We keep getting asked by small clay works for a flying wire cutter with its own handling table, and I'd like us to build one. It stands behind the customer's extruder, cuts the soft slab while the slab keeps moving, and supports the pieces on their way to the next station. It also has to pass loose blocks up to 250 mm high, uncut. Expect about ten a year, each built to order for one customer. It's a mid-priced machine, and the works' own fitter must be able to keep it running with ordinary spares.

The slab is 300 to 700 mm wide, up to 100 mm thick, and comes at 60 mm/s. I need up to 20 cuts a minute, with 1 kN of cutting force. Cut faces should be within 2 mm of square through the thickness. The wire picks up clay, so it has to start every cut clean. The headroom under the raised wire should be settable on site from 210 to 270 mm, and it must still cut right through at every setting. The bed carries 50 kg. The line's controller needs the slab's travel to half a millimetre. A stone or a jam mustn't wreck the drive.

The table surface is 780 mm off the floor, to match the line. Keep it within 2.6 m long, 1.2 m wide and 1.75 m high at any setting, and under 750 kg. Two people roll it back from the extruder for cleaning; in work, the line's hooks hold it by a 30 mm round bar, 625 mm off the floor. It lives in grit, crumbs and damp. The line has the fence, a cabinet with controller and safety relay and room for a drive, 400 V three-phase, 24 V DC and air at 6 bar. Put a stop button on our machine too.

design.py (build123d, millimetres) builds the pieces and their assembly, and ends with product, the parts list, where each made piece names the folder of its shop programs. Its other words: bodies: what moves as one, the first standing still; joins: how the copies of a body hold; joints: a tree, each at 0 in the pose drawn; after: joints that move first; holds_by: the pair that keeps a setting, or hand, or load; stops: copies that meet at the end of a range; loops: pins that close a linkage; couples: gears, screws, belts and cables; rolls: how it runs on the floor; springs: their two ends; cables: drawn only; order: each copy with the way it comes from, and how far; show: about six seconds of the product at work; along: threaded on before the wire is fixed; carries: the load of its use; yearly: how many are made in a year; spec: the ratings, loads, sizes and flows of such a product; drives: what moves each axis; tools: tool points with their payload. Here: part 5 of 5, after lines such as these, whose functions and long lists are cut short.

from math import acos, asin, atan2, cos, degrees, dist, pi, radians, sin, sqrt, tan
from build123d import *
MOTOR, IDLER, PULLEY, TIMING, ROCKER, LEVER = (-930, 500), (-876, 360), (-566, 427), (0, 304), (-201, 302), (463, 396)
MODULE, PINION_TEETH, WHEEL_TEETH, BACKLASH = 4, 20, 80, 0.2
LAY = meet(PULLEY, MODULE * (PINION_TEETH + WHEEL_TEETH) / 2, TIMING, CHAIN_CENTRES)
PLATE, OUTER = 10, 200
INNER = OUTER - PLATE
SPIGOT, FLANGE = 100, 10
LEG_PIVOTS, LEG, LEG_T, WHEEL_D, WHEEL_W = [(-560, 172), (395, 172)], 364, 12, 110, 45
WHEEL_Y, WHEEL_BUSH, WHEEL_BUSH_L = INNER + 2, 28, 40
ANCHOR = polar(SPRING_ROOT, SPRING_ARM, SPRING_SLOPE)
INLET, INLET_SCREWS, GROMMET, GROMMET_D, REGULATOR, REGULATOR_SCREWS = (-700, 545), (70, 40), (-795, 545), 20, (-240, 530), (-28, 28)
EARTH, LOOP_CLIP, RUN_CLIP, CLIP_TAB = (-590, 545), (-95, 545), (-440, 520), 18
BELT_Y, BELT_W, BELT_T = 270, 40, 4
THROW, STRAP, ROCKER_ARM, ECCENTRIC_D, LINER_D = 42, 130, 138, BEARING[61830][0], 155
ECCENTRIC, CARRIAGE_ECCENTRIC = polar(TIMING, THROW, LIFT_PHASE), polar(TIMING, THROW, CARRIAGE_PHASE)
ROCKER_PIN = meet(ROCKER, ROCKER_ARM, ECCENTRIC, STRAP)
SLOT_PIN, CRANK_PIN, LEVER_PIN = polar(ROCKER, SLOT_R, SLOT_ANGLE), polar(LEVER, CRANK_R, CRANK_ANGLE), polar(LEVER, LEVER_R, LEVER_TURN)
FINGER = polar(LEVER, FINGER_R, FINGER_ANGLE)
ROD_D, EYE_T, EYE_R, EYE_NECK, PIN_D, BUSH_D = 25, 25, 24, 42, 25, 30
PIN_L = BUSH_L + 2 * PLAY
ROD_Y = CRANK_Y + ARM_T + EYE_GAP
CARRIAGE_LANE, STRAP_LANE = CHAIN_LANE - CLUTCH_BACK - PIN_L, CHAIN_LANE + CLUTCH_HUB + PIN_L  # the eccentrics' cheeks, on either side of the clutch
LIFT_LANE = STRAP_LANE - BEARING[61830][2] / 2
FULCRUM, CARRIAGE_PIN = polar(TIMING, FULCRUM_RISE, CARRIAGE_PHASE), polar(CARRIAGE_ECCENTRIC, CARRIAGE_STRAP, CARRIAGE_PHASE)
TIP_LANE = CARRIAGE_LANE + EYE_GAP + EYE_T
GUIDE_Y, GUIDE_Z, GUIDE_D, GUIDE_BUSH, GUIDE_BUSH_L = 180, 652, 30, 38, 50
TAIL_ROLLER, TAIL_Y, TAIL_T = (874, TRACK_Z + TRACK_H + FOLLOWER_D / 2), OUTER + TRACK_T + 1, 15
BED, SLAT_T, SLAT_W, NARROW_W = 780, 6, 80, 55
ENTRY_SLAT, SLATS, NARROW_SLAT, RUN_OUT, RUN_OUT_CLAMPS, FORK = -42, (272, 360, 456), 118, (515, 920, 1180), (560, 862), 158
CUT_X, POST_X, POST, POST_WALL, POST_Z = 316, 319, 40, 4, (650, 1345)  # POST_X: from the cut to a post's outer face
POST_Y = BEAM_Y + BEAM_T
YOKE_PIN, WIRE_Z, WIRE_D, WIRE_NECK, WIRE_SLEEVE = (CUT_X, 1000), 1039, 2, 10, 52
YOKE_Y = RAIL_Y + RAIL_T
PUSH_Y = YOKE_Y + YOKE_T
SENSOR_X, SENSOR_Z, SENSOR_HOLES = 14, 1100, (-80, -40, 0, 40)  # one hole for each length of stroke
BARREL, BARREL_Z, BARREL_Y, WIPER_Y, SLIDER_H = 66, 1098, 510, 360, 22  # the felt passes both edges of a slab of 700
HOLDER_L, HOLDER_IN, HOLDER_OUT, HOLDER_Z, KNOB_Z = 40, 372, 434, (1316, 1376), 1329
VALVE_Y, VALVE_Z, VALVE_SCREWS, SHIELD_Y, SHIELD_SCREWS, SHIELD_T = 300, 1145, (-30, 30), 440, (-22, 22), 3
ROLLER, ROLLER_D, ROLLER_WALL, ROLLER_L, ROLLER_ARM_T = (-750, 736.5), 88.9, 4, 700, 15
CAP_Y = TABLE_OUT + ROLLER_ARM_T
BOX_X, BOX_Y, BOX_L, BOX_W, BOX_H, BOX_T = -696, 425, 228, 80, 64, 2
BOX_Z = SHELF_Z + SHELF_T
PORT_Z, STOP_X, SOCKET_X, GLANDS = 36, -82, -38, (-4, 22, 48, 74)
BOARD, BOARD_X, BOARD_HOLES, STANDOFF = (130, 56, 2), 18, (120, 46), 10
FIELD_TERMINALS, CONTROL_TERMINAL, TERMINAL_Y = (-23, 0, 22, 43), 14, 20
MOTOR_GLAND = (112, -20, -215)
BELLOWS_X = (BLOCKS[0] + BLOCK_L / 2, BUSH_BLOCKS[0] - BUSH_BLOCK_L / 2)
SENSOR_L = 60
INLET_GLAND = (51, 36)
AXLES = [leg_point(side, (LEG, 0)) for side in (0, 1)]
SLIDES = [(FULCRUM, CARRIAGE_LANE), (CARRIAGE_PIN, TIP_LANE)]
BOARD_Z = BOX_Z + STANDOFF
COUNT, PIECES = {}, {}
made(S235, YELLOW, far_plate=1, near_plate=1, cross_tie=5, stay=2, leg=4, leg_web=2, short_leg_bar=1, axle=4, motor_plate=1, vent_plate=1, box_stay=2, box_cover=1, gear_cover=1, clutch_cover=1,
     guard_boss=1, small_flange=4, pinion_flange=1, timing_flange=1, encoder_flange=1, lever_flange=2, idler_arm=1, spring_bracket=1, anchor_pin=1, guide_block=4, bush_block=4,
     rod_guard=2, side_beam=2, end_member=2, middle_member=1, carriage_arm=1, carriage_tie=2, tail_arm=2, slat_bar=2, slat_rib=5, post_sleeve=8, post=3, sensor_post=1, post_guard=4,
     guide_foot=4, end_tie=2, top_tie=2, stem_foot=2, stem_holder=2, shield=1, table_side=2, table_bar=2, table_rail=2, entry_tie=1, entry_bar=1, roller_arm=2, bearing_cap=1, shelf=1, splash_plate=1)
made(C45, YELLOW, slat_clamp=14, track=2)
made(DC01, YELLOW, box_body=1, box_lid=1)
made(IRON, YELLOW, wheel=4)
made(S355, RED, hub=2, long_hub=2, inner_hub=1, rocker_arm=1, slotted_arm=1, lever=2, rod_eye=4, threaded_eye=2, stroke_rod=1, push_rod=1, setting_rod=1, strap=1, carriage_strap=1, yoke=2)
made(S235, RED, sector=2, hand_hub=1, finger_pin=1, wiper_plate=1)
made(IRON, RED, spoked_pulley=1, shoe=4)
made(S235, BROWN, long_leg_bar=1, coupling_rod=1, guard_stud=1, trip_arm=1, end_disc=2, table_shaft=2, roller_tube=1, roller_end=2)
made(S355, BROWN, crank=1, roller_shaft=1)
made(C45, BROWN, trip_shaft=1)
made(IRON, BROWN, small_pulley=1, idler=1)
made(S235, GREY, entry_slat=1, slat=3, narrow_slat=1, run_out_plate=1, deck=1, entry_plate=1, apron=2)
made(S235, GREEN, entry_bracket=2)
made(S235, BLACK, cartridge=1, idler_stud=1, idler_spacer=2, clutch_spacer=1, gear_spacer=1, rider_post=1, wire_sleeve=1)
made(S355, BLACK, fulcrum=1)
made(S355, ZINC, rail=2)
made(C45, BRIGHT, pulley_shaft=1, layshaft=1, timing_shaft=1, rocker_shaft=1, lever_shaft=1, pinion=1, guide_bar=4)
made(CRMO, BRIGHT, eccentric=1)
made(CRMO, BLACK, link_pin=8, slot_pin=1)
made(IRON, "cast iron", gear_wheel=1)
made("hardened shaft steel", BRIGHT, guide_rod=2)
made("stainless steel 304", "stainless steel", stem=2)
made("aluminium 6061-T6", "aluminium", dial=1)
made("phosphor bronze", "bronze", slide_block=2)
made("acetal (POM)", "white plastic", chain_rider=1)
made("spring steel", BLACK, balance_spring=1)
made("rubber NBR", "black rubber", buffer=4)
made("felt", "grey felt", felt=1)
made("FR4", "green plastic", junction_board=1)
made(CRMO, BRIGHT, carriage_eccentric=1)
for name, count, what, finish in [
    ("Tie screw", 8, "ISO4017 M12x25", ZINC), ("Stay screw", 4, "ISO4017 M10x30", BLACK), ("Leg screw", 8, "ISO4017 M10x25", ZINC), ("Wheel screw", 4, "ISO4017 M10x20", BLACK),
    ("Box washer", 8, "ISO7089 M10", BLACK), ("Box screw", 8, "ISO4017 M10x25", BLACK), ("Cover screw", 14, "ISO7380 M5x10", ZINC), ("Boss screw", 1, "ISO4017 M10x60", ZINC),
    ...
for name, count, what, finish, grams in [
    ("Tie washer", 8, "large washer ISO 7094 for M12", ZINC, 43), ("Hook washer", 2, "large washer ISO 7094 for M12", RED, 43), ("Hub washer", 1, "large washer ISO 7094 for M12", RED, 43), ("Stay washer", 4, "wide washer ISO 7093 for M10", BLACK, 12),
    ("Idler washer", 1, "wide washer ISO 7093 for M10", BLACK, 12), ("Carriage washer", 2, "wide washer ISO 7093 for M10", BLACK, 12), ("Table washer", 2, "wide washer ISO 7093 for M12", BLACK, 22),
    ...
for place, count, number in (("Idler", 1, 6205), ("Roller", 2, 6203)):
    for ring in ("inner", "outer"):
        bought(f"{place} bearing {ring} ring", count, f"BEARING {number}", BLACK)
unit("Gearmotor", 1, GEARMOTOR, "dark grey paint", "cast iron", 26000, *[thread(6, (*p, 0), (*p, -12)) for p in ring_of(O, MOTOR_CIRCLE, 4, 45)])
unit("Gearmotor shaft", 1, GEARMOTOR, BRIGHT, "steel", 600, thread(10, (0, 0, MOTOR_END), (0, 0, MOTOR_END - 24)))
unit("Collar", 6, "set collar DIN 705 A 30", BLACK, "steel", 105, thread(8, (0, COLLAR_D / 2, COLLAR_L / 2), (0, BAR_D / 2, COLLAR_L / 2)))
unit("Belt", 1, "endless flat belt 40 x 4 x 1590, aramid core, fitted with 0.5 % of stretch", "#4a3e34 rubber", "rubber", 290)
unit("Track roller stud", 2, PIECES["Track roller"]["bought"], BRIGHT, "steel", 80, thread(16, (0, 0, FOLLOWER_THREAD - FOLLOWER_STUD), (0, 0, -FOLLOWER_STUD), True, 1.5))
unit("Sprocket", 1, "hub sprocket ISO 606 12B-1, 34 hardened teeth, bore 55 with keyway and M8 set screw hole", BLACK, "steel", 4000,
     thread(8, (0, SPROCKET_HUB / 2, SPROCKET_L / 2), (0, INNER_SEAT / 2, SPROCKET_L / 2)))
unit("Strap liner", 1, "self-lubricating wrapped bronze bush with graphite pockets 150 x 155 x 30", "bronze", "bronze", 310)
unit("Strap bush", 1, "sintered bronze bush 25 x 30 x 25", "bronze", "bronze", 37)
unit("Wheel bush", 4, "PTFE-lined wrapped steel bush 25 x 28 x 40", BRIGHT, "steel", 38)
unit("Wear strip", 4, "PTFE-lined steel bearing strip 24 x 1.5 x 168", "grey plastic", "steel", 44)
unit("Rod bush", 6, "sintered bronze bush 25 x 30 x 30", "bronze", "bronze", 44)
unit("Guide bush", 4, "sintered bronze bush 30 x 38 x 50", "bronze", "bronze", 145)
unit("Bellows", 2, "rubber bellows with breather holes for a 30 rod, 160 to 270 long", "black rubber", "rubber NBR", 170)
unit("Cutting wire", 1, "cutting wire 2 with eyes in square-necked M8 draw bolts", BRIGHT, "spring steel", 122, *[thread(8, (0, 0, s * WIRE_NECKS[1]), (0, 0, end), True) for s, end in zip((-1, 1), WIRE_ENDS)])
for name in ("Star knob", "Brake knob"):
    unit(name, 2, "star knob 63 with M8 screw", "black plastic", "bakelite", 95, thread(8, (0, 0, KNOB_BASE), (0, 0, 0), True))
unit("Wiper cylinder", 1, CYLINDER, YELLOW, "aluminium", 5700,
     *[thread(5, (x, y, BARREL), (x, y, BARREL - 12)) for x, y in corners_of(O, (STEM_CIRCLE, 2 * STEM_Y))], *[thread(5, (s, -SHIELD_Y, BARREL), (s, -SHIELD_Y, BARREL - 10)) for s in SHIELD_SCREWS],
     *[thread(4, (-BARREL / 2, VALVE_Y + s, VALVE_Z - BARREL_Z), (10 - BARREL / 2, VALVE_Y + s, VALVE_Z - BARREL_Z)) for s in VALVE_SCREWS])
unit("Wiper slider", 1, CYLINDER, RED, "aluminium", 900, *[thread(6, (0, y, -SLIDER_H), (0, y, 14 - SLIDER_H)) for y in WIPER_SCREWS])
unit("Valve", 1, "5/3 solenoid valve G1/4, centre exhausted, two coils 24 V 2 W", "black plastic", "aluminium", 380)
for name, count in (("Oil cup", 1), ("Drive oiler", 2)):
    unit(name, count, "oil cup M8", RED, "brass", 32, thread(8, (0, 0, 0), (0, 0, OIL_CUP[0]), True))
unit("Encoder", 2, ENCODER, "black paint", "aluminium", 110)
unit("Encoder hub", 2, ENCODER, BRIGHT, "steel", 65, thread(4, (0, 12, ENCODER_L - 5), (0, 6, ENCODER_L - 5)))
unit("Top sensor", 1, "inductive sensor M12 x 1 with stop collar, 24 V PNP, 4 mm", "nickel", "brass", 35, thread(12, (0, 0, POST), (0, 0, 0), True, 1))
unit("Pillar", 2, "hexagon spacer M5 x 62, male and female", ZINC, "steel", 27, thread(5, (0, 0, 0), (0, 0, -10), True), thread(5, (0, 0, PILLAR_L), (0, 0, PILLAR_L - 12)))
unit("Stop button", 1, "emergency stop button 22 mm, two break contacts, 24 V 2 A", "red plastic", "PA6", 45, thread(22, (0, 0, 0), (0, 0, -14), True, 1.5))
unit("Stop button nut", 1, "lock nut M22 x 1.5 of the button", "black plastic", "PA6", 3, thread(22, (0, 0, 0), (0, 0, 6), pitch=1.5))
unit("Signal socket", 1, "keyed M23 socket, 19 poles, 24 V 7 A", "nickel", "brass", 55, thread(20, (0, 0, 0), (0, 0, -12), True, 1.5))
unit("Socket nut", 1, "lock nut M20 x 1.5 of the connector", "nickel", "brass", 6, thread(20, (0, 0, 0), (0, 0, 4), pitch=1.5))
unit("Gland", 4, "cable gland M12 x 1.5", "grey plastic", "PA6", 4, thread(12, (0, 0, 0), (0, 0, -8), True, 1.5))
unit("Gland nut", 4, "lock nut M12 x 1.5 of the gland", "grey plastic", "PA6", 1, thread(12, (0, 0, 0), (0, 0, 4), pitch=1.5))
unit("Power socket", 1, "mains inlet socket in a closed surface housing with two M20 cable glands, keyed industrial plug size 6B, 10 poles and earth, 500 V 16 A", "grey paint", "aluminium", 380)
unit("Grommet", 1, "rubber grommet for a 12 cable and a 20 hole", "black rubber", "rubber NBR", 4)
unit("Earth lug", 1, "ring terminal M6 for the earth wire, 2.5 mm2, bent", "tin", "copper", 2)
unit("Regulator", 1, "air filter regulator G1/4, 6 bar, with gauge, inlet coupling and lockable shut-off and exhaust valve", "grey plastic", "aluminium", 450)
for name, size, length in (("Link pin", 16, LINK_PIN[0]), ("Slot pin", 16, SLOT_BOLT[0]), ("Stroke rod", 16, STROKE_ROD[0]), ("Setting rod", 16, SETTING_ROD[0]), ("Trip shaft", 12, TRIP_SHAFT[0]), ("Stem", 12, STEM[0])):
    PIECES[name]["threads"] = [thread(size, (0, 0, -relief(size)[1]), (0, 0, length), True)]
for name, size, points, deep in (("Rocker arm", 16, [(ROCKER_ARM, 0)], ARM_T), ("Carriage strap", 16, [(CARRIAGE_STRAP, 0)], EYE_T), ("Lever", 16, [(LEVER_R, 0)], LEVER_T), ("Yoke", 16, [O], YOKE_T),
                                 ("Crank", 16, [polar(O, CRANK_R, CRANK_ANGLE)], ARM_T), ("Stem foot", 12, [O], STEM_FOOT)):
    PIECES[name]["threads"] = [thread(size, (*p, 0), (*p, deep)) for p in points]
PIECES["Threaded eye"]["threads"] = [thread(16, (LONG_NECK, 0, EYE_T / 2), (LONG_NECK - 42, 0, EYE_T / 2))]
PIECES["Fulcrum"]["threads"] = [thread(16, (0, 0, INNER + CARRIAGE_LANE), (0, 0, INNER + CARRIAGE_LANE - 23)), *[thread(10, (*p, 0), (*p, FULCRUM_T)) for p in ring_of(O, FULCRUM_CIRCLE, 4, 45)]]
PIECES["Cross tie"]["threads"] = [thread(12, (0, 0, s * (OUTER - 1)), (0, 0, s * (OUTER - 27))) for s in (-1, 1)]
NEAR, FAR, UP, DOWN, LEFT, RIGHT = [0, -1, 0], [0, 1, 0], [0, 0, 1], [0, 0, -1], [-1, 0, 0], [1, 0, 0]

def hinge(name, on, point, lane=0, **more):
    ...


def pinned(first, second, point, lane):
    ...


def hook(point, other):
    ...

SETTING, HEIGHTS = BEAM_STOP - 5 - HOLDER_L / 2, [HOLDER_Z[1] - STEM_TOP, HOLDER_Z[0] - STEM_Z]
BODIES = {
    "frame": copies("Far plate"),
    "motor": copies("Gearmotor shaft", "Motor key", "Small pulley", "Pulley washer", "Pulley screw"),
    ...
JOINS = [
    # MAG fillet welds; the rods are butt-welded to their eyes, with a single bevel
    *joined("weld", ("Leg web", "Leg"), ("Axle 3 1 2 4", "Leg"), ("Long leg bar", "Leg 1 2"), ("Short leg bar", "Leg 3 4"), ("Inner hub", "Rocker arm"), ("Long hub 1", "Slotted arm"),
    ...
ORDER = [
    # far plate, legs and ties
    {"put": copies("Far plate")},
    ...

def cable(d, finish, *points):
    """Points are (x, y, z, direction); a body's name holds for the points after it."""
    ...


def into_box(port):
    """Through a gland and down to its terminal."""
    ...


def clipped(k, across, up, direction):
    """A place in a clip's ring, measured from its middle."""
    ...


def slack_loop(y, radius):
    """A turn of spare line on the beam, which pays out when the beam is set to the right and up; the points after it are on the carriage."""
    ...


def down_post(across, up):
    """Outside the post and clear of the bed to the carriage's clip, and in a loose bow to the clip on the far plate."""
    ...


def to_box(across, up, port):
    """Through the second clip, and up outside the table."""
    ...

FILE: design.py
# Rails, all from the line's cabinet: 400 V 3~, 2.6 A (7 A peak) from a frequency inverter with 10 A fuses and safe torque off, and 180 V DC, 0.2 A for the brake from its contactor,
# through the 16 A socket, the gland of its closed housing and one cable (4 x 1.5 with earth, a pair for the brake, a pair for the thermal protector) to the motor; the frame has its own earth wire and screw;
# 24 V DC, 0.5 A through the M23 socket and the board's 1.1 A fuse; air at 6 bar through the lockable shut-off valve and the regulator.
# Roller encoder (strand length) and timing encoder (cutter angle): counter inputs, through glands 1 and 2. Top sensor: digital input, through gland 3.
# Valve (two coils of 24 V, 2 W, each with its transistor output and its diode on the board) and the cylinder's two switches, whose lead joins the valve's plug: through gland 4.
# Stop button: both break contacts through the M23 socket to the safety relay, which cuts the inverter and both coils and drops the brake; the valve then centres, shuts off the air and vents both ends of the cylinder.
CABLES = [
    cable(12, "grey rubber", (INLET[0] - INLET_GLAND[0], OUTER + INLET_GLAND[1], INLET[1], LEFT), (GROMMET[0], OUTER, GROMMET[1], NEAR), (GROMMET[0], INNER - 6, GROMMET[1], NEAR),
          (MOTOR[0] + MOTOR_GLAND[0], 22 - OUTER - MOTOR_GLAND[2], MOTOR[1] + MOTOR_GLAND[1], NEAR)),
    cable(3.5, "green plastic", (INLET[0] + INLET_GLAND[0], OUTER + INLET_GLAND[1], INLET[1], RIGHT), (EARTH[0] - 30, OUTER + INLET_GLAND[1], EARTH[1], RIGHT), (EARTH[0] - 12, OUTER + 14.7, EARTH[1], NEAR)),
    cable(5, "black rubber", (ROLLER[0] - 36, CAP_Y + 18, ROLLER[1], LEFT), (-815, 475, 750, FAR), (-765, 540, 800, RIGHT), *into_box(0)),
    cable(5, "black rubber", (TIMING[0] - 36, OUTER + FLANGE + 18, TIMING[1], LEFT), (-240, 262, 390, (-2, 0, 1.5)), (-400, 214, 512, (-3, -0.5, 0.8)), *to_box(-3, 0, 1)),
    cable(5, "black rubber", "carriage", (SENSOR_X, POST_Y + POST - SENSOR_L, SENSOR_Z, NEAR), (-15, 328, SENSOR_Z - 6, LEFT), *down_post(-3, -2.7),
          (-240, 270, 480, LEFT), (-390, 216, 521, (-3, -0.5, 0)), *to_box(1.5, -2.6, 2)),
    cable(5, "black rubber", "beam", (CUT_X - BARREL / 2 - 44, VALVE_Y - 2, VALVE_Z + 36, LEFT), *slack_loop(VALVE_Y - 10, 55), clipped(2, 4, 0, LEFT), (-50, 364, 1140, DOWN), *down_post(-3, 2.7),
          (-240, 277, 480, LEFT), (-390, 222, 521, (-3, -0.5, 0)), *to_box(1.5, 2.6, 3)),
    cable(8, "black rubber", "beam", (CUT_X - BARREL / 2 - 42, VALVE_Y + 12, VALVE_Z - 8, LEFT), *slack_loop(VALVE_Y + 12, 68), clipped(2, -3, 0, LEFT), (-40, 362, 1130, DOWN), *down_post(3.3, 0),
          (REGULATOR[0] + 50, OUTER + 30, REGULATOR[1] - 18, LEFT)),
    cable(4, "black rubber", "beam", (CUT_X - 20, VALVE_Y - 90, BARREL_Z + BARREL, UP), (CUT_X - 36, VALVE_Y - 72, VALVE_Z + 42, FAR), (CUT_X - BARREL / 2 - 12, VALVE_Y - 38, VALVE_Z + 42, FAR)),
    cable(8, "grey rubber", "beam", (CUT_X - BARREL / 2 - 6, VALVE_Y - 42, BARREL_Z + 27, NEAR), (CUT_X - BARREL / 2 - 6, VALVE_Y - 123, BARREL_Z + 27, NEAR)),
    cable(8, "grey rubber", "beam", (CUT_X - BARREL / 2 - 20, VALVE_Y - 42, BARREL_Z + 27, NEAR), (CUT_X - BARREL / 2 - 20, 150, BARREL_Z + 27, NEAR), (CUT_X - BARREL / 2 - 6, -VALVE_Y - 18, BARREL_Z + 27, NEAR)),
    cable(5, "grey rubber", (BOX_X + SOCKET_X + 3, BOX_Y + 28, BOX_Z + PORT_Z, NEAR), (BOX_X + 10, BOX_Y - 20, BOX_Z + PORT_Z + 6, RIGHT), (BOX_X + BOARD_X + CONTROL_TERMINAL, BOX_Y - TERMINAL_Y, BOARD_Z + 11, DOWN)),
    *[cable(3, "grey rubber", (BOX_X + STOP_X, BOX_Y - 2, BOX_Z + PORT_Z + channel_z, NEAR), (BOX_X + (STOP_X + SOCKET_X) / 2, BOX_Y - 22, BOX_Z + PORT_Z + channel_z, RIGHT),
            (BOX_X + SOCKET_X - 4, BOX_Y + 28, BOX_Z + PORT_Z + channel_z, FAR)) for channel_z in (-3, 3)],
]

SHAFT_SPEED, FEED = 140, 60  # degrees and mm a second
ROLLED = round(degrees(FEED * 360 / SHAFT_SPEED / (ROLLER_D / 2)))  # by the slab, in one turn of the timing shaft
product = {
    "name": "Sheet and slab cutting manipulator with travelling portal",
    "yearly": 10,
    "pieces": PIECES,
    "bodies": BODIES,
    "joins": JOINS,

    "joints": [
        *[hinge(name, "frame", point, lane, axis=FAR) for name, point, lane in (("timing", TIMING, 0), ("layshaft", LAY, 0), ("pulley", PULLEY, 0), ("motor", MOTOR, OUTER), ("idler", IDLER, BELT_Y))],
        hinge("lift strap", "timing", ECCENTRIC, LIFT_LANE), hinge("carriage strap", "timing", CARRIAGE_ECCENTRIC, CARRIAGE_LANE + PIN_L / 2),
        hinge("slotted arm", "frame", ROCKER), hinge("stroke rod", "slotted arm", SLOT_PIN, ROD_Y + EYE_T / 2), hinge("lever", "frame", LEVER),
        hinge("near push rod", "lever", LEVER_PIN, PUSH_Y + PIN_L / 2), hinge("far push rod", "lever", LEVER_PIN, -PUSH_Y - PIN_L / 2),
        # the eccentrics end the strokes of carriage, slide blocks and lift
        {"name": "carriage", "type": "slide", "on": "frame", "moves": "carriage", "at": [CUT_X, 0, GUIDE_Z], "axis": RIGHT, "range": [-45, 45]},
        *[{"name": name, "type": "slide", "on": on, "moves": name, "at": [x, -lane - PIN_L / 2, z], "axis": UP, "range": [low, low + 2 * THROW]}
          for name, on, ((x, z), lane), low in zip(("fulcrum block", "drive block"), ("carriage strap", "carriage"), SLIDES, (0, -2 * THROW))],
        {"name": "lift", "type": "slide", "on": "carriage", "moves": "lift", "at": [CUT_X, 0, WIRE_Z], "axis": UP, "range": [-316, 1]},
        hinge("near tail roller", "carriage", TAIL_ROLLER, TAIL_Y - 10), hinge("far tail roller", "carriage", TAIL_ROLLER, 10 - TAIL_Y),
        {"name": "beam", "type": "slide", "on": "carriage", "moves": "holders", "at": [CUT_X, 0, POST_Z[1]], "axis": RIGHT, "range": [-SETTING, SETTING], "after": {"timing": 180}, "holds_by": ["Holder screw-1", "Top tie-1"]},
        {"name": "beam height", "type": "slide", "on": "holders", "moves": "beam", "at": [CUT_X, 0, KNOB_Z], "axis": UP, "range": HEIGHTS, "after": {"timing": 180}, "holds_by": ["Star knob-1", "Stem-1"]},
        {"name": "wiper", "type": "slide", "on": "beam", "moves": "wiper", "at": [CUT_X, -WIPER_Y, BARREL_Z], "axis": FAR, "range": [0, 2 * WIPER_Y]},
        hinge("roller", "frame", ROLLER),
        *[hinge(f"wheel {k + 1}", "frame", AXLES[k % 2], (WHEEL_Y + WHEEL_W / 2) * (1 if k < 2 else -1)) for k in range(4)],
    ],
    "stops": [{"joint": "beam", "at": -SETTING, "between": ["Stem holder-1", "Beam stop-1"]}, {"joint": "beam", "at": SETTING, "between": ["Stem holder-1", "Beam stop-2"]},
              *[{"joint": "beam height", "at": end, "between": [stop, "Stem holder-1"]} for end, stop in zip(HEIGHTS, ("Stem washer-1", "Stem foot-1"))],
              *[{"joint": "wiper", "at": end, "between": ["Wiper slider-1", "Wiper cylinder-1"]} for end in (0, 2 * WIPER_Y)]],
    "loops": [pinned("lift strap", "slotted arm", ROCKER_PIN, LIFT_LANE),
              pinned("fulcrum block", "frame", FULCRUM, CARRIAGE_LANE + PIN_L / 2), pinned("drive block", "carriage strap", CARRIAGE_PIN, TIP_LANE + PIN_L / 2),
              pinned("stroke rod", "lever", CRANK_PIN, ROD_Y + EYE_T / 2),
              pinned("near push rod", "lift", YOKE_PIN, PUSH_Y + PIN_L / 2), pinned("far push rod", "lift", YOKE_PIN, -PUSH_Y - PIN_L / 2)],
    "couples": [
        {"follows": "layshaft", "drive": "timing", "between": ["Sprocket-1", "Slip clutch-1"], "belt": "Chain-1"},
        {"follows": "pulley", "drive": "layshaft", "ratio": -WHEEL_TEETH / PINION_TEETH, "between": ["Pinion-1", "Gear wheel-1"]},
        {"follows": "motor", "drive": "pulley", "between": ["Small pulley-1", "Spoked pulley-1"], "belt": "Belt-1"},
        {"follows": "idler", "drive": "pulley", "between": ["Idler-1", "Spoked pulley-1"], "belt": "Belt-1", "crossed": True},
    ],
    "springs": [
        {"copy": "Balance spring-1", "from": ["lever", hook(FINGER, ANCHOR)], "to": ["frame", hook(ANCHOR, FINGER)]},
        *[{"copy": f"Bellows-{k + 1}", "from": ["frame", [BELLOWS_X[0], s * GUIDE_Y, GUIDE_Z]], "to": ["carriage", [BELLOWS_X[1], s * GUIDE_Y, GUIDE_Z]]} for k, s in enumerate((-1, 1))],
    ],
    "rolls": {"along": RIGHT, "wheels": [[f"wheel {k}", f"Wheel-{k}"] for k in range(1, 5)]},
    "drives": [
        {"joint": "timing", "by": ["Gearmotor-1", "Gearmotor shaft-1"], "rated": 350, "peak": 350, "speed": SHAFT_SPEED, "brake": True},  # motor and gearing give 400, the slip clutch passes 350
        {"joint": "wiper", "by": ["Wiper cylinder-1", "Wiper slider-1"], "rated": 600, "peak": 750, "speed": 1200},
    ],
    "tools": [{"on": "Slat-1", "at": [SLATS[0], 0, BED], "payload_kg": 50}],
    "carries": [{"on": ["Run-out plate-1"], "newtons": 500}, {"on": ["Deck-1"], "newtons": 500}],
    "cables": CABLES,
    "order": ORDER,
    "show": [{"move": {"timing": 360, "roller": -ROLLED}, "seconds": 2.6, "steady": True}, {"move": {"wiper": 2 * WIPER_Y}, "seconds": 1},
             {"move": {"timing": 540, "roller": -1.5 * ROLLED}, "seconds": 1.3, "steady": True}, {"move": {"beam": 150}, "seconds": 0.6}, {"move": {"beam": 0}, "seconds": 0.6},
             {"move": {"timing": 720, "roller": -2 * ROLLED}, "seconds": 1.3, "steady": True}, {"move": {"wiper": 0}, "seconds": 1}],
    "spec": {"size": [2256, 1080, 1461], "grams": 620000, "volts": 400, "watts": 1100,
             "work": [{"drive": "timing", "by": "motor", "out": "lift", "travel": 314, "newtons": 1000, "rated": 350000}],  # N mm
             "loads": [{"on": "Rail-1", "newtons": 3100, "way": FAR, "at": [CUT_X, -YOKE_Y, WIRE_Z]}, {"on": "Slat-1", "newtons": 600, "way": DOWN, "at": [SLATS[0], 0, BED]}]},
}
